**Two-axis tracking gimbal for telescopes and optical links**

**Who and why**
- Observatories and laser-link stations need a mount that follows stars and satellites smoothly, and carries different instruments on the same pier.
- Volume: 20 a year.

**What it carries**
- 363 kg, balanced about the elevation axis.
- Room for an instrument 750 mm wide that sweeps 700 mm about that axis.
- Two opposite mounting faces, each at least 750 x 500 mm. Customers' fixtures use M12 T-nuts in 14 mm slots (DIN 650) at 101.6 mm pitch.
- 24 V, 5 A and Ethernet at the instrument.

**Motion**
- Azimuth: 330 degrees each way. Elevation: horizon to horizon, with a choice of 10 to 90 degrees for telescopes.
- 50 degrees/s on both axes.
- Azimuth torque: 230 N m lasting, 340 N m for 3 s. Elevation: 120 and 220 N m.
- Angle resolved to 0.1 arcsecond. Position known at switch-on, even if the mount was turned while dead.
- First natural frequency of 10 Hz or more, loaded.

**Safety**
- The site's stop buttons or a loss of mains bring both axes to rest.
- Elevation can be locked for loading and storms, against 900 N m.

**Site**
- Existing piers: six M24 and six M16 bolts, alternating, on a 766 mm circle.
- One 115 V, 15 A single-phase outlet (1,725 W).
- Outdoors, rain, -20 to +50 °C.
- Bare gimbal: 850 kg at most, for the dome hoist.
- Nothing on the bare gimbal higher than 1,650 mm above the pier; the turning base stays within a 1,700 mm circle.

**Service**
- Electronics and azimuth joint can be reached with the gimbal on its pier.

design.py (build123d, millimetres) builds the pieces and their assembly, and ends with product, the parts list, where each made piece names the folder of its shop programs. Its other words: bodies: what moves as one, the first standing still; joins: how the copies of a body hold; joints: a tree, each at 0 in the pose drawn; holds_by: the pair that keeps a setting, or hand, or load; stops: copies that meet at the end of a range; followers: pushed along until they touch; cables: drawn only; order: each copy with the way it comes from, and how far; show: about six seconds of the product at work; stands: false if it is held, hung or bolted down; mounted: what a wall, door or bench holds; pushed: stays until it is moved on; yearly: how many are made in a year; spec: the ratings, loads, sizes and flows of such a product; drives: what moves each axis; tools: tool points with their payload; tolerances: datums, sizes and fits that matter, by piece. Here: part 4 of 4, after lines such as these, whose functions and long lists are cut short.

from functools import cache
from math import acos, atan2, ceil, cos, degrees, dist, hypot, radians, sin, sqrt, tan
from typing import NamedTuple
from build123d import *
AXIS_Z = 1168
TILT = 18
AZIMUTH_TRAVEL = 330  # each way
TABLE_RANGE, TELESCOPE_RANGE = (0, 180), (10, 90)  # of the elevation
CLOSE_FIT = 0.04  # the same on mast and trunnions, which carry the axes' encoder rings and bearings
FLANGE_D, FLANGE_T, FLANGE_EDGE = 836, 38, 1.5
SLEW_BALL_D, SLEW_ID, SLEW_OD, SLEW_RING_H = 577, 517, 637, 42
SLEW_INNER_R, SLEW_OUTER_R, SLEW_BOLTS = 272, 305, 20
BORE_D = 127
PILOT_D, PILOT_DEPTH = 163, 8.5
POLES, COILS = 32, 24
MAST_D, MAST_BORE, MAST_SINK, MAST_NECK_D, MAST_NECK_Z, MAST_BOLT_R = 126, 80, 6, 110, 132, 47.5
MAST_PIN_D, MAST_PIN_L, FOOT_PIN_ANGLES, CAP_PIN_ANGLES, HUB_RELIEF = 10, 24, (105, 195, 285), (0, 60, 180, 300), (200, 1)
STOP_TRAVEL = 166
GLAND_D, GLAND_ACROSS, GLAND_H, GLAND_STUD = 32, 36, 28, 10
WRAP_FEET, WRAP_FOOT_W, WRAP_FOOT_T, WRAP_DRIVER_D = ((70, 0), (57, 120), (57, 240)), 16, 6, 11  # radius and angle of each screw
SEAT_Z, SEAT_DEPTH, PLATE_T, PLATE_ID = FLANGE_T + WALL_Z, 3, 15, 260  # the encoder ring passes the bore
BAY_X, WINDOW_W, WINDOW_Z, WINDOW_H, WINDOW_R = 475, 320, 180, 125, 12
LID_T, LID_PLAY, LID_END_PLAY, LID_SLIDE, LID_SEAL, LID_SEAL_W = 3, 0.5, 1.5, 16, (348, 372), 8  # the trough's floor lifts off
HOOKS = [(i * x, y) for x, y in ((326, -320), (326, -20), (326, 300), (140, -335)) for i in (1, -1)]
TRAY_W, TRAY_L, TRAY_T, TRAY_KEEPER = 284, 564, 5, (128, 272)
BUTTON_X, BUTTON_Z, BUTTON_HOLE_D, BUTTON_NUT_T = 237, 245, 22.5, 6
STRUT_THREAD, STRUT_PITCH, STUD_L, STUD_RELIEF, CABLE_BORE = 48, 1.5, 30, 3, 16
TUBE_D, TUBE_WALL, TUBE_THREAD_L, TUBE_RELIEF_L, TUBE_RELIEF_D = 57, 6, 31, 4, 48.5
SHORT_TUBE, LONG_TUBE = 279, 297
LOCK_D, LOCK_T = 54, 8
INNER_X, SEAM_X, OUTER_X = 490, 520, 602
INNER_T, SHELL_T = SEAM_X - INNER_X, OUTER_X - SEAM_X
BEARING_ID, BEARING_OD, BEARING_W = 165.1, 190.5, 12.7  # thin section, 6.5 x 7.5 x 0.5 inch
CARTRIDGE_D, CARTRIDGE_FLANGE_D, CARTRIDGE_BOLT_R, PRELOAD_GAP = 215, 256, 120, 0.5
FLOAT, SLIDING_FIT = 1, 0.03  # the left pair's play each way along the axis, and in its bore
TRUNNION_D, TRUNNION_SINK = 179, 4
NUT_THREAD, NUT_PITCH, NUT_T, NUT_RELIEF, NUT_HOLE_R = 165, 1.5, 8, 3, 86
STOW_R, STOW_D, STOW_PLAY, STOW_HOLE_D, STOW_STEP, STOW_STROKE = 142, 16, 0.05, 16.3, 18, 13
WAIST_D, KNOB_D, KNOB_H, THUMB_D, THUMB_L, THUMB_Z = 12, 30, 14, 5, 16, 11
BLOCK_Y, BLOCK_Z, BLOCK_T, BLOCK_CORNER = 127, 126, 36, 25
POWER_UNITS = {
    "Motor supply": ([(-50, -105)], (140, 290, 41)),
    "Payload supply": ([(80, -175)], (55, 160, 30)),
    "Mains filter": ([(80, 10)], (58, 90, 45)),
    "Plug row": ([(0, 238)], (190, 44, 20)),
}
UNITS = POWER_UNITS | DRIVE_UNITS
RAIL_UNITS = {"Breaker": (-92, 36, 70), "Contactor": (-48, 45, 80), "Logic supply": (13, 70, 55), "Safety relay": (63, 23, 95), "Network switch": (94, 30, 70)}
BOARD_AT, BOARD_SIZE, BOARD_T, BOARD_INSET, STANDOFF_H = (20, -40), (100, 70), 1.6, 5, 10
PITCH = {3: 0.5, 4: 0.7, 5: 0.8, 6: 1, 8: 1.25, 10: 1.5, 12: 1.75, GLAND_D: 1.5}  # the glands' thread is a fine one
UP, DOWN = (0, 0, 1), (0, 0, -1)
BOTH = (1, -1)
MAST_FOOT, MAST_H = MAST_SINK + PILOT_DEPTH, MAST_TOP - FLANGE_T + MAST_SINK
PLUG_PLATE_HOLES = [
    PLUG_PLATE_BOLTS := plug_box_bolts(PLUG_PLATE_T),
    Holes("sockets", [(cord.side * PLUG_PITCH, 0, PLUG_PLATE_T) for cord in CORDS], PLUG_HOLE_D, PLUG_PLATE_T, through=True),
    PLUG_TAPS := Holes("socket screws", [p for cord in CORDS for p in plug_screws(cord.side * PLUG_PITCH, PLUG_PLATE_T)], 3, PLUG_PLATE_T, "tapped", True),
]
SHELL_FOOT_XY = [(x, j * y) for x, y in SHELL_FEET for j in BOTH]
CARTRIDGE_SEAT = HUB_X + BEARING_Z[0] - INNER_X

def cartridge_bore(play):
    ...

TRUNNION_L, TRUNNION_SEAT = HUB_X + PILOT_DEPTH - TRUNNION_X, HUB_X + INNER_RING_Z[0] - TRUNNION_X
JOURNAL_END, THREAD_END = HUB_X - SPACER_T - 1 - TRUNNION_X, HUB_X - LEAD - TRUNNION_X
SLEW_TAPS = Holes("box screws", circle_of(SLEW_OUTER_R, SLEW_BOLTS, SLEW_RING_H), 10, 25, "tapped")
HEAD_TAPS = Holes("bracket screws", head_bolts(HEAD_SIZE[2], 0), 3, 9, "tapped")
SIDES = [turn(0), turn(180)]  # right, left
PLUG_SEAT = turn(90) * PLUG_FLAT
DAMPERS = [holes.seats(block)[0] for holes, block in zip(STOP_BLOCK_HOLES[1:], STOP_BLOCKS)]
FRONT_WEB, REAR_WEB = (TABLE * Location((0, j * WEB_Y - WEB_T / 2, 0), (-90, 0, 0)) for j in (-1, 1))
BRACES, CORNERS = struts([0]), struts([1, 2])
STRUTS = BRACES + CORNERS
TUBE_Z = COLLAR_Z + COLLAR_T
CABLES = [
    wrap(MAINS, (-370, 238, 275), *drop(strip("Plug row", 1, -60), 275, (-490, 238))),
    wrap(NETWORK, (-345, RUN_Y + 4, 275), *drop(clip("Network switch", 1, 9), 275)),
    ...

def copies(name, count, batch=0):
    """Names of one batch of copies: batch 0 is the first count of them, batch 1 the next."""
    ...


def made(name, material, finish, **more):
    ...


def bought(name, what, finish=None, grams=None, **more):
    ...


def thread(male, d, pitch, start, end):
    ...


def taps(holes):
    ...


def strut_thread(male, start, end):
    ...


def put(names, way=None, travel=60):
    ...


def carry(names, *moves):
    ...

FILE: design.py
def group(name, *steps):
    return {"group": name, "steps": list(steps)}


ALU, STEEL, STAINLESS = "aluminium 6061-T6", "mild steel S235", "stainless steel 304"
BLACK, BLUE, GREY, DARK = "#2f3135 anodised", "#27448f anodised", "#8c8c8f paint", "#3b3e44 anodised"
AXIAL = [(1, 0, 0), (-1, 0, 0)]  # outward on the right and on the left
INWARD = AXIAL[::-1]
TABLE_UP, BEHIND = Vector(0, sin(radians(TILT)), cos(radians(TILT))), Plane(PLUG_SEAT).z_dir
BOX_PLATES = {"Drum": 1, "Bearing plate": 1, "Belly side": 2, "Belly end": 2, "Front wall": 1, "Back wall": 1, "Deck": 2, "Trough": 1, "Deck pad": 4, "Long rib": 2, "Cross rib": 2, "Tray runner": 4,
              "Wrap seat": 1, "Baffle": 2, "Stop dog": 1, "Trough lid": 1, "Lid hook": len(HOOKS)}
SCREWS = {
    "ISO4762 M3x8": {"Board screw": 4, "Plug screw": 10, "Vent screw": 24},
    "ISO4762 M3x16": {"Encoder ring screw": 24},
    "ISO4762 M3x25": {"Read head screw": 4},
    "ISO4762 M4x6": {"Rail screw": 2},
    "ISO4762 M4x8": {"Unit screw": 36},
    "ISO4762 M4x10": {"Bracket screw": 4},
    "ISO4762 M4x12": {"Heat sink screw": 16, "Sector switch screw": 2},
    "ISO4762 M4x25": {"Motor plug screw": 4},
    "ISO4762 M5x8": {"Earth stud": 3},
    "ISO4762 M5x10": {"Tray screw": 4},
    "ISO4762 M6x16": {"Azimuth stator screw": 11, "Wrap bracket screw": 2},
    "ISO4762 M6x20": {"Elevation stator screw": 11, "Cartridge screw": 16, "Stow block screw": 3},
    "ISO4762 M6x25": {"Rotor screw": 18},
    "ISO4762 M6x35": {"Housing screw": 38},
    "ISO4762 M6x80": {"Plug plate screw": 2},
    "ISO4762 M8x20": {"Buffer screw": 2},
    "ISO4762 M8x30": {"Keeper screw": 12},
    "ISO4762 M8x35": {"Mast cap screw": 6},
    "ISO4762 M8x40": {"End block screw": 24},
    "ISO4762 M8x45": {"Azimuth hub screw": 8},
    "ISO4762 M8x50": {"Deck screw": 48},
    "ISO4762 M8x60": {"Socket screw": 48},
    "ISO4762 M8x110": {"Trunnion screw": 16},
    "ISO4762 M10x25": {"Striker screw": 2},
    "ISO4762 M10x30": {"Outer ring screw": SLEW_BOLTS},
    "ISO4762 M10x50": {"Foot screw": 14, "Inner ring screw": SLEW_BOLTS},
    "ISO4762 M10x65": {"Stop block screw": 8},
    "ISO7380 M5x10": {"Hatch screw": 18},
    "ISO7380 M5x12": {"Clamp ring screw": 16, "Wrap tray screw": len(WRAP_FEET), "Lid screw": 2},
    "ISO7380 M6x16": {"Skin screw": 56},
    "ISO2338 6x16": {"Rotor dowel": 3},
    "ISO2338 8x16": {"Cap dowel": 12},
    "ISO2338 8x20": {"Foot dowel": 2, "Seam dowel": 2, "Trunnion dowel": 4, "End block dowel": 2, "Skin dowel": 2},
    "ISO2338 8x30": {"Mast dowel": 1},
    "ISO2338 10x24": {"Mast pin": len(FOOT_PIN_ANGLES) + len(CAP_PIN_ANGLES)},
    "ISO2338 20x70": {"Buffer pin": 1},
}
COUNT = {name: count for names in SCREWS.values() for name, count in names.items()}
SLEWING = "four-point slewing ring bearing, 577 mm ball circle, 517 x 637 x 48, sealed, preloaded, with two grease ways"
THIN = "thin-section four-point ball bearing 165.1 x 190.5 x 12.7, axial play 0.09, sealed on both sides, greased"


def every(name):
    return copies(name, COUNT[name])


def half(name, k):
    return copies(name, COUNT[name] // 2, k)


def tube_threads(length):
    return [strut_thread(False, 0, TUBE_THREAD_L), strut_thread(False, length, length - TUBE_THREAD_L)]


PIECES = {
    **made("Floor flange", STEEL, "#98989b nickel"),
    **{k: v for name in BOX_PLATES for k, v in made(name, STAINLESS, GREY).items()},
    **made("Hatch", STAINLESS, GREY),
    **made("Wrap bracket", STAINLESS, "stainless steel"),
    **made("Wrap tray", "PA12", "black plastic"),
    **made("Power tray", "aluminium 5052-H32", "aluminium"),
    **made("Drive tray", "aluminium 5052-H32", "aluminium"),
    **made("Plug box", ALU, BLACK),
    **made("Plug plate", STAINLESS, "stainless steel"),
    **made("Mast", "steel C45", "zinc steel"),
    **made("Mast cap", "structural steel S355", "zinc steel"),
    **made("Stop ring", "structural steel S355", "zinc steel"),
    **made("Hub", ALU, BLACK),
    **made("Azimuth rotor", STEEL, "zinc steel"),
    **made("Elevation rotor", STEEL, "zinc steel"),
    **made("Azimuth stator", STEEL, "zinc steel"),
    **made("Elevation stator", STEEL, "zinc steel"),
    **made("Head bracket", ALU, "aluminium"),
    **made("Interface board", "FR4", "green plastic"),
    **made("Corner tube", "structural steel S355", "#1b1c1e paint", threads=tube_threads(SHORT_TUBE)),
    **made("Brace tube", "structural steel S355", "#1b1c1e paint", threads=tube_threads(LONG_TUBE)),
    **made("Ball end", "steel C45", "#3b3e44 nickel", threads=[strut_thread(True, TUBE_Z + STUD_L, TUBE_Z + STUD_RELIEF)]),
    **made("Lock ring", "steel C45", "#3b3e44 nickel", threads=[strut_thread(False, 0, LOCK_T)]),
    **made("Socket", ALU, DARK),
    **made("Socket cap", ALU, BLUE),
    **made("Deck socket", ALU, DARK),
    **made("Deck socket cap", ALU, BLUE),
    **made("Mirrored deck socket cap", ALU, BLUE),
    **{k: v for name in ("Foot plate", "Face plate", "Housing", "Table skin", "Table rib", "Table web", "Rear web", "End block", "Stow block") for k, v in made(name, ALU, BLACK).items()},
    **made("Stow pin", "stainless steel 303", "stainless steel"),
    **made("Bearing cartridge", "steel C45", "#3b3e44 nickel"),
    **made("Floating cartridge", "steel C45", "#3b3e44 nickel"),
    **made("Trunnion", "alloy steel 42CrMo4", "#3b3e44 nickel", threads=[thread(True, NUT_THREAD, NUT_PITCH, (0, 0, THREAD_END), (0, 0, JOURNAL_END + NUT_RELIEF))]),
    **made("Ring nut", "steel C45", "#3b3e44 nickel", threads=[thread(False, NUT_THREAD, NUT_PITCH, (0, 0, 0), (0, 0, NUT_T))]),
    **made("Clamp ring", STAINLESS, "stainless steel"),
    **made("Inner spacer", "steel C45", "nickel"),
    **made("Outer spacer", "steel C45", "nickel"),
    **made("Stop arm", "structural steel S355", "zinc steel"),
    **made("Striker", "structural steel S355", "zinc steel"),
    **made("Stop block", STEEL, "zinc steel"),
    **made("Hatch gasket", "foam", "black rubber"),
    **made("Lid gasket", "foam", "black rubber"),
    **{name: {"bought": what} for what, names in SCREWS.items() for name in names},
    **bought("Thumb screw", "knurled thumb screw DIN 653 M5 x 16", "stainless steel", 12, threads=[thread(True, THUMB_D, 0.8, (0, 0, 0), (0, 0, -THUMB_L))]),
    **bought("Tray keeper", "slotted shoulder screw DIN 923 M5 x 6", "stainless steel", 5, threads=[thread(True, 5, 0.8, (0, 0, 0), (0, 0, -7))]),
    **bought("Earth washer", "toothed lock washer DIN 6797 A 5.3", "zinc steel", 0.3),
    **{name: {"bought": "diamond locating pin 8 x 20 with an oversize shank, hardened and ground", "finish": "steel", "grams": 6} for name in ("Foot diamond pin", "Seam diamond pin", "End block diamond pin", "Skin diamond pin")},
    **bought("Deck cap dowel", "hardened dowel pin with a puller thread, ISO 8735 8 x 40", "steel", 14),
    **bought("Grease nipple", "grease nipple DIN 71412 A M6", "zinc steel", 3, threads=[thread(True, 6, PITCH[6], (0, 0, 0), (0, 0, -5.5))]),
    **bought("Sector switch", "bistable magnetic reed switch 52 x 20 x 12, 24 V 0.5 A, switching distance 10 mm, with cable", "black plastic", 40),
    **bought("Sector magnet", "NdFeB disc magnet 10 x 5, nickel plated", "nickel", 3),
    **bought("Motor plug", "keyed motor connector, three phases 48 V 40 A and thermistor", "black plastic", 25),
    **bought("Cord gland", "split cable gland M32 x 1.5 with an insert for three cords", "black plastic", 40, threads=[thread(True, GLAND_D, PITCH[GLAND_D], (0, 0, 0), (0, 0, -GLAND_STUD))]),
    **bought("Rib grommet", "EPDM push-in grommet for a 32 mm hole, bore 26", "black rubber", 4, material="rubber EPDM"),
    **bought("Deck grommet", "EPDM slit sealing grommet for a 32 mm hole, cables of 4 to 8 mm", "black rubber", 9, material="rubber EPDM"),
    **bought("Riser grommet", "EPDM slit sealing grommet for a 16 mm hole, cables of 4 to 8 mm", "black rubber", 2, material="rubber EPDM"),
    **bought("Slewing inner ring", SLEWING, "steel", 17000, material="steel"),
    **bought("Slewing outer ring", SLEWING, "steel", 17000, material="steel", threads=taps(SLEW_TAPS)),
    **bought("Bearing inner ring", THIN, "steel", 300, material="steel"),
    **bought("Bearing outer ring", THIN, "steel", 290, material="steel"),
    **bought("Drum seal", "EPDM V-ring profile with a slanted lip of 0.7 mm, joined to a ring of 680 mm", "black rubber", 150, material="rubber EPDM"),
    **bought("Azimuth buffer", "polyurethane buffer sleeve 54 x 25, bore 20, 92 Shore A", "black plastic", 60),
    **bought("Elevation buffer", "elastomer profile damper 43 x 38, stroke 18, 112 J", "black plastic", 45),
    **bought("Heat sink", "hollow-fin heat sink 160 x 62 x 74, 0.15 K/W, with fan 24 V 4 W", "aluminium", 1100),
    **bought("Air filter", "louvred air filter 120 x 120 with mat, IP54", "black plastic", 70),
    **bought("Filter fan", "filter fan 120 x 120 x 38, 24 V 9 W, 110 m3/h, IP54", "black plastic", 380),
    **bought("Azimuth magnet", "NdFeB wedge magnet N48H 85 x 28 to 45 x 13, nickel plated", "nickel", 302),
    **bought("Elevation magnet", "NdFeB wedge magnet N48H 60 x 28 to 39 x 13, nickel plated", "nickel", 195),
    **bought("Azimuth coil", "self-bonded air-core motor coil 102 x 56 x 14.5, copper, class H, 48 V winding", "copper", 330),
    **bought("Elevation coil", "self-bonded air-core motor coil 72 x 49 x 14.5, copper, class H, 48 V winding", "copper", 210),
    **bought("Thermistor", "NTC thermistor 10 k, potted in a sleeve 5 x 8", "black plastic", 1),
    **bought("Encoder ring", "absolute encoder ring 255 mm, 26 bit, stainless steel", "stainless steel", 540),
    **bought("Encoder read head", "absolute optical encoder read head, 26 bit BiSS, 5 V 0.25 A", "aluminium", 18, threads=taps(HEAD_TAPS)),
    **bought("Mains inlet", "locking mains inlet, D-series, 250 V 20 A", "black plastic", 25),
    **bought("Network socket", "RJ45 feed-through socket, D-series", "black plastic", 20),
    **bought("Stop loop socket", "locking four-pole socket, D-series, for a two-channel stop loop", "black plastic", 25),
    **bought("Payload socket", "locking two-pole socket, D-series, 24 V 10 A", "black plastic", 25),
    **bought("Stop button", "emergency stop button 22 mm, two normally closed contacts", "red plastic", 80, threads=[thread(True, 22, 1, (0, 0, 0), (0, 0, -15))]),
    **bought("Button nut", "panel nut M22 x 1", "zinc steel", 10, threads=[thread(False, 22, 1, (0, 0, BUTTON_NUT_T), (0, 0, 0))]),
    **bought("Mains filter", "mains filter 250 V 16 A", "steel", 450),
    **bought("Breaker", "two-pole circuit breaker 15 A for top-hat rail", "white plastic", 230),
    **bought("Logic supply", "power supply 115 V to 24 V 4 A for top-hat rail", "grey plastic", 270),
    **bought("Payload supply", "fanless power supply 115 V to 24 V 5 A", "aluminium", 400),
    **bought("Network switch", "five-port Ethernet switch 24 V 3 W for top-hat rail", "grey plastic", 150),
    **bought("Plug row", "row of keyed plug-in terminal blocks, 250 V 76 A", "green plastic", 300),
    **bought("Shorting relay", "power relay with two normally closed contacts 40 A, coil 24 V", "black plastic", 130),
    **bought("Safety relay", "two-channel safety relay 24 V with plug-in terminals, for top-hat rail", "yellow plastic", 200),
    **bought("Contactor", "safety contactor 25 A, coil 24 V, for top-hat rail", "grey plastic", 380),
    **bought("Motor supply", "power supply 115 V to 48 V 1500 W with fan, adjustable constant-current limit, set to 27.8 A", "aluminium", 2500),
    **bought("Servo drive", "brushless servo drive 48 V, 20 A, 40 A peak, BiSS input, torque-off, braking chopper", "black paint", 750),
    **bought("Braking resistor", "braking resistor 4.7 ohm 150 W, aluminium case", "aluminium", 250),
    **bought("Mounting rail", "top-hat rail EN 60715 35 x 7.5", "zinc steel", 90),
    **bought("Board spacer", "hexagon spacer M3 x 10, male and female", "brass", 2,
             threads=[thread(True, 3, 0.5, (0, 0, 0), (0, 0, -TRAY_T)), thread(False, 3, 0.5, (0, 0, STANDOFF_H), (0, 0, 2))]),
}


def hub_set(k):
    """What is screwed to hub k: 0 azimuth, 1 right, 2 left."""
    return [f"Hub-{k + 1}", f"Rotor dowel-{k + 1}", *copies("Keeper screw", 4, k), *copies("Rotor screw", 6, k),
            *([f"Encoder ring-{k + 1}", *copies("Encoder ring screw", 12, k)] if k < 2 else [])]


TABLE_BODY = [
    *copies("Table skin", 2), *copies("Table rib", 5), "Table web-1", "Rear web-1", *copies("End block", 2), *copies("End block diamond pin", 2), *copies("Skin diamond pin", 2), *copies("Trunnion", 2), *hub_set(1), *hub_set(2),
    *copies("Bearing inner ring", 4), *copies("Inner spacer", 2), *copies("Ring nut", 2), "Elevation rotor-1", *copies("Elevation magnet", POLES), "Stop arm-1", "Striker-1",
    "Payload socket-1", "Network socket-2", *every("Plug screw")[len(PLUG_TAPS.at):],
    *(copy for name in ("Skin screw", "Skin dowel", "End block screw", "End block dowel", "Trunnion dowel", "Trunnion screw", "Striker screw") for copy in every(name)),
]
FORK_COUNTS = {
    **BOX_PLATES, "Slewing outer ring": 1, "Drum seal": 1, "Rib grommet": 4, "Deck grommet": 4, "Riser grommet": 4, "Azimuth stator": 1, "Elevation stator": 1, "Azimuth coil": COILS, "Elevation coil": COILS,
    "Encoder read head": 2, "Head bracket": 2, "Hatch": 3, "Hatch gasket": 3, "Air filter": 4, "Filter fan": 2, "Heat sink": 4, "Stop button": 1, "Button nut": 1,
    "Earth washer": 2, "Earth stud": 2, "Tray keeper": 4, "Thermistor": 2, "Motor plug": 2, "Foot diamond pin": 2, "Seam diamond pin": 2, "Power tray": 1, "Drive tray": 1, "Mounting rail": 1, "Board spacer": 4, "Interface board": 1,
    **{name: len(places) for name, (places, _) in UNITS.items()}, **{name: 1 for name in RAIL_UNITS},
    "Brace tube": 4, "Corner tube": 8, "Ball end": 24, "Lock ring": 12, "Socket": 12, "Socket cap": 12, "Deck socket": 12, "Deck socket cap": 6, "Mirrored deck socket cap": 6,
    "Deck cap dowel": 12, "Wrap bracket": 1, "Sector switch": 1, "Grease nipple": 2, "Lid gasket": 1, "Foot plate": 2, "Face plate": 2, "Housing": 2,
    "Bearing cartridge": 1, "Floating cartridge": 1, "Bearing outer ring": 4, "Outer spacer": 2, "Clamp ring": 2, "Stop block": 2, "Elevation buffer": 2, "Stow block": 1, "Thumb screw": 1,
    **{name: COUNT[name] for name in (
        "Outer ring screw", "Azimuth stator screw", "Elevation stator screw", "Read head screw", "Bracket screw", "Hatch screw", "Tray screw", "Unit screw", "Rail screw", "Cap dowel",
        "Board screw", "Deck screw", "Socket screw", "Foot screw", "Foot dowel", "Housing screw", "Seam dowel", "Cartridge screw", "Clamp ring screw", "Buffer screw", "Stop block screw",
        "Stow block screw", "Motor plug screw", "Heat sink screw", "Vent screw", "Lid screw", "Wrap bracket screw", "Sector switch screw")},
}

WELDS = [  # TIG fillets; the outer seams are ground flush before painting
    ("Bearing plate-1", "Drum-1"), ("Wrap seat-1", "Cross rib-1"), ("Stop dog-1", "Bearing plate-1"), *((hook, "Trough lid-1") for hook in copies("Lid hook", len(HOOKS))),
    *((f"{name}-{k}", "Drum-1") for name in ("Belly side", "Belly end") for k in (1, 2)),
    *((f"Belly side-{j}", f"Belly end-{k}") for j in (1, 2) for k in (1, 2)),
    *((f"{name}-{k}", other) for name in ("Long rib", "Cross rib") for k in (1, 2) for other in ("Bearing plate-1", "Trough-1")),
    *((f"Cross rib-{j}", f"Long rib-{k}") for j in (1, 2) for k in (1, 2)),
    *((runner, rib) for runner in copies("Tray runner", 4) for rib in copies("Long rib", 2)),
    *((baffle, other) for baffle in copies("Baffle", 2) for other in ("Long rib-1", "Back wall-1")),
    *((f"Deck pad-{k + 1}", f"Deck-{k // 2 + 1}") for k in range(4)),
    *((f"Deck-{j}", other) for j in (1, 2) for other in ("Long rib-1", "Long rib-2", "Trough-1", "Front wall-1", "Back wall-1")),
    ("Deck-1", "Belly end-1"), ("Deck-2", "Belly end-2"), ("Front wall-1", "Belly side-1"), ("Back wall-1", "Belly side-2"), ("Front wall-1", "Trough-1"), ("Back wall-1", "Trough-1"),
]
SKIN_PINS_OF = {"Rear web-1": ("Skin dowel-1", "Skin diamond pin-2"), "Table web-1": ("Skin diamond pin-1", "Skin dowel-2")}
JOINS = [
    *([a, b, "weld"] for a, b in WELDS),
    *([copy, f"{axis} rotor-1", "glue"] for axis in ("Azimuth", "Elevation") for copy in copies(f"{axis} magnet", POLES)),
    *([copy, f"{axis} stator-1", "glue"] for axis in ("Azimuth", "Elevation") for copy in copies(f"{axis} coil", COILS)),
    ["Thermistor-1", "Azimuth stator-1", "glue"], ["Thermistor-2", "Elevation stator-1", "glue"],
    *([f"Hatch gasket-{k}", f"Hatch-{k}", "glue"] for k in (1, 2, 3)),
    ["Lid gasket-1", "Trough lid-1", "glue"], ["Sector magnet-1", "Wrap tray-1", "glue"], ["Drum seal-1", "Drum-1", "glue"], *([buffer, "Buffer pin-1", "glue"] for buffer in copies("Azimuth buffer", 2)),
    *([f"Rib grommet-{k + 1}", f"Cross rib-{k // 2 + 1}", "press"] for k in range(4)),
    *([f"Riser grommet-{k + 1}", f"Housing-{k // 2 + 1}", "press"] for k in range(4)),
    *([f"Deck grommet-{k + 1}", f"Deck pad-{pad}", "press"] for k, pad in enumerate((1, 2, 4, 3))),
    *([f"{name}-1", "Mounting rail-1", "snap"] for name in RAIL_UNITS),
    # the dowels are m6 in reamed H7 holes, driven in with retaining compound and shut in by the next piece; drawn at their nominal size
    ["Mast dowel-1", "Floor flange-1", "press"], ["Buffer pin-1", "Stop ring-1", "press"],
    *([pin, socket, "press"] for pin, socket in zip(every("Cap dowel"), copies("Socket", len(STRUTS)))),
    *([pin, socket, "press"] for pin, socket in zip(copies("Deck cap dowel", len(STRUTS)), copies("Deck socket", len(STRUTS)))),
    *([pin, "Floor flange-1" if k < len(FOOT_PIN_ANGLES) else "Mast-1", "press"] for k, pin in enumerate(every("Mast pin"))),
    *([pin, web, "press"] for web, pins in SKIN_PINS_OF.items() for pin in pins),
    *([f"Rotor dowel-{k}", f"Hub-{k}", "press"] for k in (1, 2, 3)),
    *([f"Trunnion dowel-{k + 1}", f"Trunnion-{k // 2 + 1}", "press"] for k in range(4)),
    *([f"{place} {pin}-{k}", f"{host}-{k}", "press"] for k in (1, 2) for pin in ("dowel", "diamond pin")
      for place, host in (("Foot", "Foot plate"), ("Seam", "Face plate"), ("End block", "End block"))),
]


def rotor_steps(k, name, ring, out, magnets=None):
    """A hub with its dowel and its magnet ring or stop arm."""
    back = tuple(-c for c in out)
    bonded = [group(f"{name} magnets", put(ring), put(copies(magnets, POLES), out, 30))] if magnets else []
    return [*bonded, group(
        name, put(f"Hub-{k + 1}"), put(f"Rotor dowel-{k + 1}", back, 30), put(f"@{name} magnets" if magnets else ring, back), put(copies("Rotor screw", 6, k), out),
        *([] if magnets else [put("Striker-1", out), put(every("Striker screw"), back)]))]


def encoder_steps(k, out, travel):
    """The ring goes on once its hub runs in its bearing, and is tapped true against a dial gauge as the axis is turned."""
    return [put(f"Encoder ring-{k + 1}", out, travel), put(copies("Encoder ring screw", 12, k), out, travel)]


def head_steps(k, out):
    return group(f"read head {k}", put(f"Head bracket-{k + 1}"), put(f"Encoder read head-{k + 1}", tuple(-c for c in out), 30), put(copies("Read head screw", 2, k), out, 40))


def deck_screws(k, cap):
    return copies("Deck screw", 2, 2 * k + cap)


def strut_steps(k, strut):
    """A strut with its upper socket is slid into its deck socket; the cap follows, and its dowel and screws drop in past the collar."""
    tube, way, n = f"Brace tube-{k + 1}" if k < len(BRACES) else f"Corner tube-{k - len(BRACES) + 1}", strut.way, k + 1
    cap = f"{'Deck' if strut.hand > 0 else 'Mirrored deck'} socket cap-{sum(other.hand == strut.hand for other in STRUTS[:n])}"
    return [
        group(f"strut top {k}", put(f"Ball end-{2 * n}"), put(f"Lock ring-{n}", -way)),
        group(f"strut {k}", put(tube), put(f"Ball end-{2 * n - 1}", -way), put(f"@strut top {k}", way),
              put(f"Socket-{n}", (-strut.high_cap, 0, 0), 80), put(f"Socket cap-{n}", (strut.high_cap, 0, 0), 80), put(f"Cap dowel-{n}", UP, 30)),
        carry(f"@strut {k}", (30 * strut.low_cap, 0, 0), (0, 0, 450)),
        carry(cap, (80 * strut.low_cap, 0, 0), (0, 0, 450)), put(f"Deck cap dowel-{n}", UP, 450),
        carry(deck_screws(k, 1), (0, 0, 14), (0.4 * strut.low_cap, 0, 0), (0, 0, 450)),
    ]


def housing_steps(k):
    out, back, n = AXIAL[k], INWARD[k], k + 1
    rings = lambda j: [f"Bearing inner ring-{2 * k + j}", f"Bearing outer ring-{2 * k + j}"]
    stops = [group(f"stop {j}", put(f"Stop block-{j + 1}"), put(f"Elevation buffer-{j + 1}", Plane(place).z_dir), put(f"Buffer screw-{j + 1}", Plane(place).z_dir)) for j, place in enumerate(DAMPERS)]
    return [
        *(rotor_steps(2, "stop hub", "Stop arm-1", out) if k else rotor_steps(1, "elevation rotor", "Elevation rotor-1", out, "Elevation magnet")),
        group(f"trunnion {k}", put(f"Trunnion-{n}"), put(f"Trunnion dowel-{2 * k + 1}", back, 30), put(f"Trunnion dowel-{2 * k + 2}", out, 30)),
        *([*stops, group("stow", put("Stow block-1"), put("Stow pin-1", out, 100), put("Thumb screw-1", (0, 1, 0), 30))] if k else
          [group("elevation stator", put("Elevation stator-1"), put([*copies("Elevation coil", COILS), "Thermistor-2"], back, 30)),
           group("shell", put("Housing-1"), put("@elevation stator", back, 100), put(every("Elevation stator screw"), back, 100)), head_steps(1, out)]),
        group(f"housing {k}", put(f"Face plate-{n}"), put([f"Seam dowel-{n}", f"Seam diamond pin-{n}"], out, 30), put("Floating cartridge-1" if k else "Bearing cartridge-1", out), put(half("Cartridge screw", k), out),
              put(rings(1), out), put([f"Inner spacer-{n}", f"Outer spacer-{n}"], out), put(rings(2), out), put(f"Clamp ring-{n}", out), put(half("Clamp ring screw", k), out),
              put(f"@trunnion {k}", back, 100), put(f"Ring nut-{n}", out), put("@stop hub" if k else "@elevation rotor", out), put(copies("Keeper screw", 4, n), out),
              *([put("@stop 0", out), put("@stop 1", out), put(every("Stop block screw"), out, 80)] if k else [*encoder_steps(1, out, 40), put("Motor plug-2", out), put(half("Motor plug screw", 1), out)]),
              put("Housing-2" if k else "@shell", out, 100), put(half("Housing screw", k), back),
              *(carry(f"Riser grommet-{2 * k + j + 1}", (0, 0, 10), (0, -50 * side, 15), Vector(out) * 80) for j, side in enumerate(BOTH)),
              *([put("@stow", out, 80), put(every("Stow block screw"), out, 30)] if k else [put("@read head 1", out), put(copies("Bracket screw", 2, 1), out, 30)])),
    ]


def foot_screw_steps(k):
    """Up between the struts, each on a clear axis: the shell's from outside, the face plate's from under the table."""
    shell, plate = half("Foot screw", k)[:len(SHELL_FOOT_XY)], half("Foot screw", k)[len(SHELL_FOOT_XY):]
    return [*(carry(shell[n::2], (0, 0, -75), (SIDES[k] * Pos(200, -60 * j)).position) for n, j in enumerate(BOTH)), carry(plate, (0, 0, -75), Vector(INWARD[k]) * 250, (0, -700, 0))]


ORDER = [
    # the box is welded from the inside out; its seats are milled and it is painted before the next part goes in
    group("rear rib", put("Long rib-1"), put(copies("Baffle", 2), (0, 1, 0))),
    group("bearing plate", put("Bearing plate-1"), put("Stop dog-1", UP)),
    *(group(f"runner {k}", put(f"Tray runner-{k + 1}"), put(f"Tray keeper-{k + 1}", UP, 40)) for k in range(4)),
    *(group(f"deck {k}", put(f"Deck-{k + 1}"), put(copies("Deck pad", 2, k), DOWN, 300)) for k in (0, 1)),
    group("left rib", put("Cross rib-1"), put("Wrap seat-1", (1, 0, 0))),
    put("Drum-1"), put("@bearing plate", UP, 100), put(["@left rib", "Cross rib-2"], UP, 100), put("@rear rib", UP, 300), put("Long rib-2", UP, 300), put("Trough-1", UP, 150),
    *(carry(f"@runner {k}", (0, 0, 2.5), (0, 800, 0)) for k in range(4)),
    put("@deck 0", UP, 300), put("@deck 1", UP, 300),
    put("Belly end-1", DOWN, 150), put("Belly end-2", DOWN, 150), put("Belly side-1", (0, -1, 0), 200), put("Belly side-2", (0, 1, 0), 200),
    put("Front wall-1", (0, -1, 0)), put("Back wall-1", (0, 1, 0)),
    # azimuth joint. The box hangs in slings from its deck pads' holes, and two long studs in the outer ring find the bearing plate's holes.
    # Three M12 screws in that plate meet the ring 25 mm early, and let the joint close against the magnets' 4.4 kN, or part it again. Here the base comes up alone
    group("azimuth stator", put("Azimuth stator-1"), put([*copies("Azimuth coil", COILS), "Thermistor-1"], DOWN, 30)),
    put("@azimuth stator", DOWN), put(every("Azimuth stator screw"), DOWN), put("Drum seal-1", DOWN),
    *rotor_steps(0, "azimuth rotor", "Azimuth rotor-1", UP, "Azimuth magnet"),
    group("plugs", put("Plug plate-1"), put(["Mains inlet-1", "Network socket-1", "Stop loop socket-1"], BEHIND), put(every("Plug screw")[:len(PLUG_TAPS.at)], BEHIND, 20)),

    group("base", put("Floor flange-1"), put(["Slewing inner ring-1", "Slewing outer ring-1"], UP), put(every("Inner ring screw"), UP, 80),
          put(["Mast dowel-1", *every("Mast pin")[:len(FOOT_PIN_ANGLES)]], UP), put("Mast-1", UP), put(every("Mast pin")[len(FOOT_PIN_ANGLES):], UP),
          put("@azimuth rotor", UP, 150), put(copies("Keeper screw", 4), UP, 150), put(every("Azimuth hub screw"), UP, 150),
          put("Earth washer-3", BEHIND), put("Earth stud-3", BEHIND), put("Plug box-1", BEHIND), put("@plugs", BEHIND), put(every("Plug plate screw"), BEHIND, 100)),
    put("@base", DOWN, 150),
    # straight down through the open trough
    put([*every("Outer ring screw"), *copies("Grease nipple", 2)], UP, 320), *encoder_steps(0, UP, 320),
    head_steps(0, UP), put(["@read head 0", "Motor plug-1", *copies("Heat sink", 4)], UP, 320), put([*copies("Bracket screw", 2), *half("Motor plug screw", 0), *every("Heat sink screw")], UP, 320),
    *(carry(copies("Rib grommet", 2, k), (-150, 0, 0), (0, 0, -30), (0, 800, 0)) for k in (0, 1)), carry(copies("Deck grommet", 4), (0, 0, -110), (0, 800, 0)),
    *(carry(name, (-25, 0, 0), (0, 0, 30), (-80, 0, 0), (0, 800, 0)) for name in ("Earth washer-2", "Earth stud-2")),
    group("stop ring", put("Stop ring-1"), put("Buffer pin-1", UP), put("Azimuth buffer-1", DOWN), put("Azimuth buffer-2", UP)),
    group("mast cap", put("Mast cap-1"), put("Cord gland-1", UP)),
    group("wrap tray", put("Wrap tray-1"), put("Sector magnet-1", (-1, 0, 0), 20)),
    group("wrap bracket", put("Wrap bracket-1"), put("Cord gland-2", (-1, 0, 0)), put("Sector switch-1", (1, 0, 0)), put(every("Sector switch screw"), (1, 0, 0))),
    *(put(names, UP, 250) for names in ("@stop ring", "@mast cap", every("Mast cap screw"), "@wrap tray", every("Wrap tray screw"), "@wrap bracket", every("Wrap bracket screw"))),
    group("welded lid", put("Trough lid-1"), put(copies("Lid hook", len(HOOKS)), DOWN)), group("lid", put("@welded lid"), put("Lid gasket-1", DOWN)),
    carry("@lid", (0, LID_SLIDE, 0), (0, 0, 100)), put(every("Lid screw"), (0, 1, 0), 30),
    # trusses
    put(copies("Deck socket", len(STRUTS)), UP), put([screw for k in range(len(STRUTS)) for screw in deck_screws(k, 0)], UP, 80),
    *(step for k, strut in enumerate(STRUTS) for step in strut_steps(k, strut)),
    put(copies("Foot plate", 2), UP), put(every("Socket screw"), UP, 80), put([*every("Foot dowel"), *copies("Foot diamond pin", 2)], UP, 30),
    # housings and table, lowered as one
    *housing_steps(0), *housing_steps(1),
    *(group(f"end block {k}", put(f"End block-{k + 1}"), put([f"End block {pin}-{k + 1}" for pin in ("dowel", "diamond pin")], INWARD[k], 30)) for k in (0, 1)),
    group("rear web", put("Rear web-1"), put(["Payload socket-1", "Network socket-2"], Plane(REAR_WEB).z_dir), put(every("Plug screw")[len(PLUG_TAPS.at):], Plane(REAR_WEB).z_dir, 20)),
    group("table", put("Table rib-1"), put("Table web-1", TABLE_UP, 120), put("@rear web", TABLE_UP, 120), put(copies("Table rib", 5)[1:], -TABLE_UP, 120),
          *(step for k, way in enumerate((TABLE_UP, -TABLE_UP))
            for step in (put([f"Skin dowel-{k + 1}", f"Skin diamond pin-{k + 1}"], way, 30), put(f"Table skin-{k + 1}", way), put(half("Skin screw", k), way))),
          *(step for k in (0, 1) for step in (put(f"@end block {k}", AXIAL[k]), put(half("End block screw", k), AXIAL[k], 80))),
          # here the joined table goes to the boring mill, where both trunnion seats are finished
          *(step for k in (0, 1) for step in (put(f"@housing {k}", AXIAL[k]), put(half("Trunnion screw", k), AXIAL[k], 160)))),
    put("@table", UP, 100), *foot_screw_steps(0), *foot_screw_steps(1),
    # electrics
    group("rail", put("Mounting rail-1"), put([f"{name}-1" for name in RAIL_UNITS], UP, 30)),
    group("power tray", put("Power tray-1"), put([*(f"{name}-1" for name in POWER_UNITS), "@rail", "Earth washer-1"], UP),
          put([*every("Unit screw")[:4 * len(POWER_UNITS)], *every("Rail screw"), "Earth stud-1"], UP, 120)),
    group("drive tray", put("Drive tray-1"), put([*copies("Servo drive", 2), "Braking resistor-1", *copies("Shorting relay", 2), *copies("Board spacer", 4)], UP),
          put(every("Unit screw")[4 * len(POWER_UNITS):], UP, 80), put("Interface board-1", UP), put(every("Board screw"), UP)),
    put("@power tray", (0, 1, 0), 700), put("@drive tray", (0, 1, 0), 700), put(every("Tray screw"), (0, 1, 0), 150),
    put("Stop button-1", (0, 1, 0)), carry("Button nut-1", (0, -45, 0), (BUTTON_X - BAY_X, 0, 0), (0, 200, 0)),
    *(step for k, vents in enumerate((copies("Air filter", 2), copies("Filter fan", 2), copies("Air filter", 2, 1))) for step in (
        group(f"hatch {k}", put(f"Hatch-{k + 1}"), put(f"Hatch gasket-{k + 1}", (0, -1, 0), 30), put(vents, (0, 1, 0)), put(copies("Vent screw", 8, k), (0, 1, 0), 30)),
        put(f"@hatch {k}", (0, 1, 0)), put(copies("Hatch screw", 6, k), (0, 1, 0), 30))),
]


def fit(d, z, band, **more):
    """A round face on a piece's axis."""
    return {"at": [d / 2, 0, z], "size": band, **more}


def toleranced(seat, *features):
    """Datum A is the face through the point seat, and datum B the first feature."""
    return {"general": "ISO 2768-mK", "datums": [list(seat), features[0]["at"]], "features": list(features)}


# pilots are drawn CLOSE_FIT under their bores, which with these bands gives an H7/g6 fit or near it
TOLERANCES = {
    "Floor flange": toleranced((MAST_D / 2, 0, FLANGE_T - MAST_SINK), fit(PILOT_D, FLANGE_T - MAST_SINK / 2, [0, 0.05])),
    "Mast": toleranced((MAST_BOLT_R, 0, 0), fit(PILOT_D - CLOSE_FIT, MAST_FOOT / 2, [0, 0.03])),
    "Hub": toleranced((BORE_D / 2 + 2, 0, PILOT_DEPTH), fit(PILOT_D, PILOT_DEPTH / 2, "H7")),
    "Trunnion": toleranced((BORE_D / 2 + 2, 0, 0), fit(BEARING_ID, (TRUNNION_SEAT + JOURNAL_END) / 2, "js5", ra=0.4),
                           fit(TRUNNION_D - CLOSE_FIT, TRUNNION_SINK / 2, [0, 0.025], position=0.02), fit(PILOT_D - CLOSE_FIT, TRUNNION_L - PILOT_DEPTH / 2, [0, 0.03])),
    "End block": toleranced((BORE_D / 2 + 2, 0, BLOCK_T - TRUNNION_SINK), fit(TRUNNION_D, BLOCK_T - TRUNNION_SINK / 2, [0, 0.05])),
    **{name: toleranced((CARTRIDGE_FLANGE_D / 2 - 2, 0, INNER_T), fit(cartridge_bore(play), CARTRIDGE_SEAT + BEARING_W, "H6", ra=0.4))
       for name, play in (("Bearing cartridge", 0), ("Floating cartridge", FLOAT))},
    # the mast is screwed to each of these, and the pin holes are reamed through both
    "together": [["Mast", "Floor flange"], ["Mast", "Mast cap"]],
}

product = {
    "name": "Two-axis direct-drive telescope tracking gimbal",
    "yearly": 20,
    "pieces": PIECES,
    # the struts' lengths and balls are set once, when the axes are squared, and then locked by rings and caps; they count as rigid in the fork
    "bodies": {
        "base": ["Floor flange-1"],
        "fork": [*(copy for name, count in FORK_COUNTS.items() for copy in copies(name, count)), "Cord gland-2"],
        "table": TABLE_BODY,
        "stop ring": ["Stop ring-1", *copies("Azimuth buffer", 2), "Buffer pin-1"],
        "stow pin": ["Stow pin-1"],
    },
    "joins": JOINS,
    # the bare table goes from horizon to horizon; for a telescope the stop blocks move to their other seats, and with the drive's limits keep it to 10 to 90 degrees
    "joints": [
        {"name": "azimuth", "type": "hinge", "on": "base", "moves": "fork", "at": [0, 0, SEAT_Z - SLEW_RING_H / 2], "axis": [0, 0, 1], "range": [-AZIMUTH_TRAVEL, AZIMUTH_TRAVEL]},
        {"name": "elevation", "type": "hinge", "on": "fork", "moves": "table", "at": [0, 0, AXIS_Z], "axis": [-1, 0, 0], "range": [end - TILT for end in TABLE_RANGE]},
        {"name": "stop ring", "type": "hinge", "on": "base", "moves": "stop ring", "at": [0, 0, MAST_NECK_Z], "axis": [0, 0, 1], "range": [-STOP_TRAVEL, STOP_TRAVEL]},
        {"name": "stow pin", "type": "slide", "on": "fork", "moves": "stow pin", "at": [-OUTER_X, -STOW_R, AXIS_Z], "axis": [1, 0, 0], "range": [0, STOW_STROKE], "holds_by": ["Thumb screw-1", "Stow pin-1"]},
    ],
    "stops": [{"joint": "stow pin", "at": end, "between": ["Stow pin-1", "Thumb screw-1"]} for end in (0, STOW_STROKE)],
    # the stop ring stays where it was left until the dog takes it along
    "followers": [{"joint": "stop ring", "between": ["Azimuth buffer-1", "Stop dog-1"], "pushed": True}],
    # at the rated torque the windings lose about 600 W and 400 W; both peaks at once and at full speed take 3150 W, of which the supply gives 1334 W
    "drives": [
        {"joint": "azimuth", "by": ["Azimuth rotor-1", "Azimuth stator-1"], "rated": 230, "peak": 340, "speed": 50, "brake": False},
        {"joint": "elevation", "by": ["Elevation stator-1", "Elevation rotor-1"], "rated": 120, "peak": 220, "speed": 50, "brake": False},
    ],
    "tools": [{"on": "Table rib-3", "at": [0, 0, AXIS_Z], "payload_kg": 363}],
    "cables": CABLES,
    "order": ORDER,
    "show": [
        {"move": {"azimuth": 70, "elevation": 45}, "seconds": 1.5},
        {"move": {"azimuth": 150, "elevation": 110}, "seconds": 1.7},
        {"move": {"azimuth": 60, "elevation": 20}, "seconds": 1.9},
        {"move": {"azimuth": 0, "elevation": 0}, "seconds": 1.3},
    ],
    "tolerances": TOLERANCES,
    "stands": False,
    "mounted": ["Floor flange-1"],
    "spec": {"grams": 660000, "volts": 115, "watts": 1725, "celsius": [-20, 50], "size": [1320, None, 1434]},
}
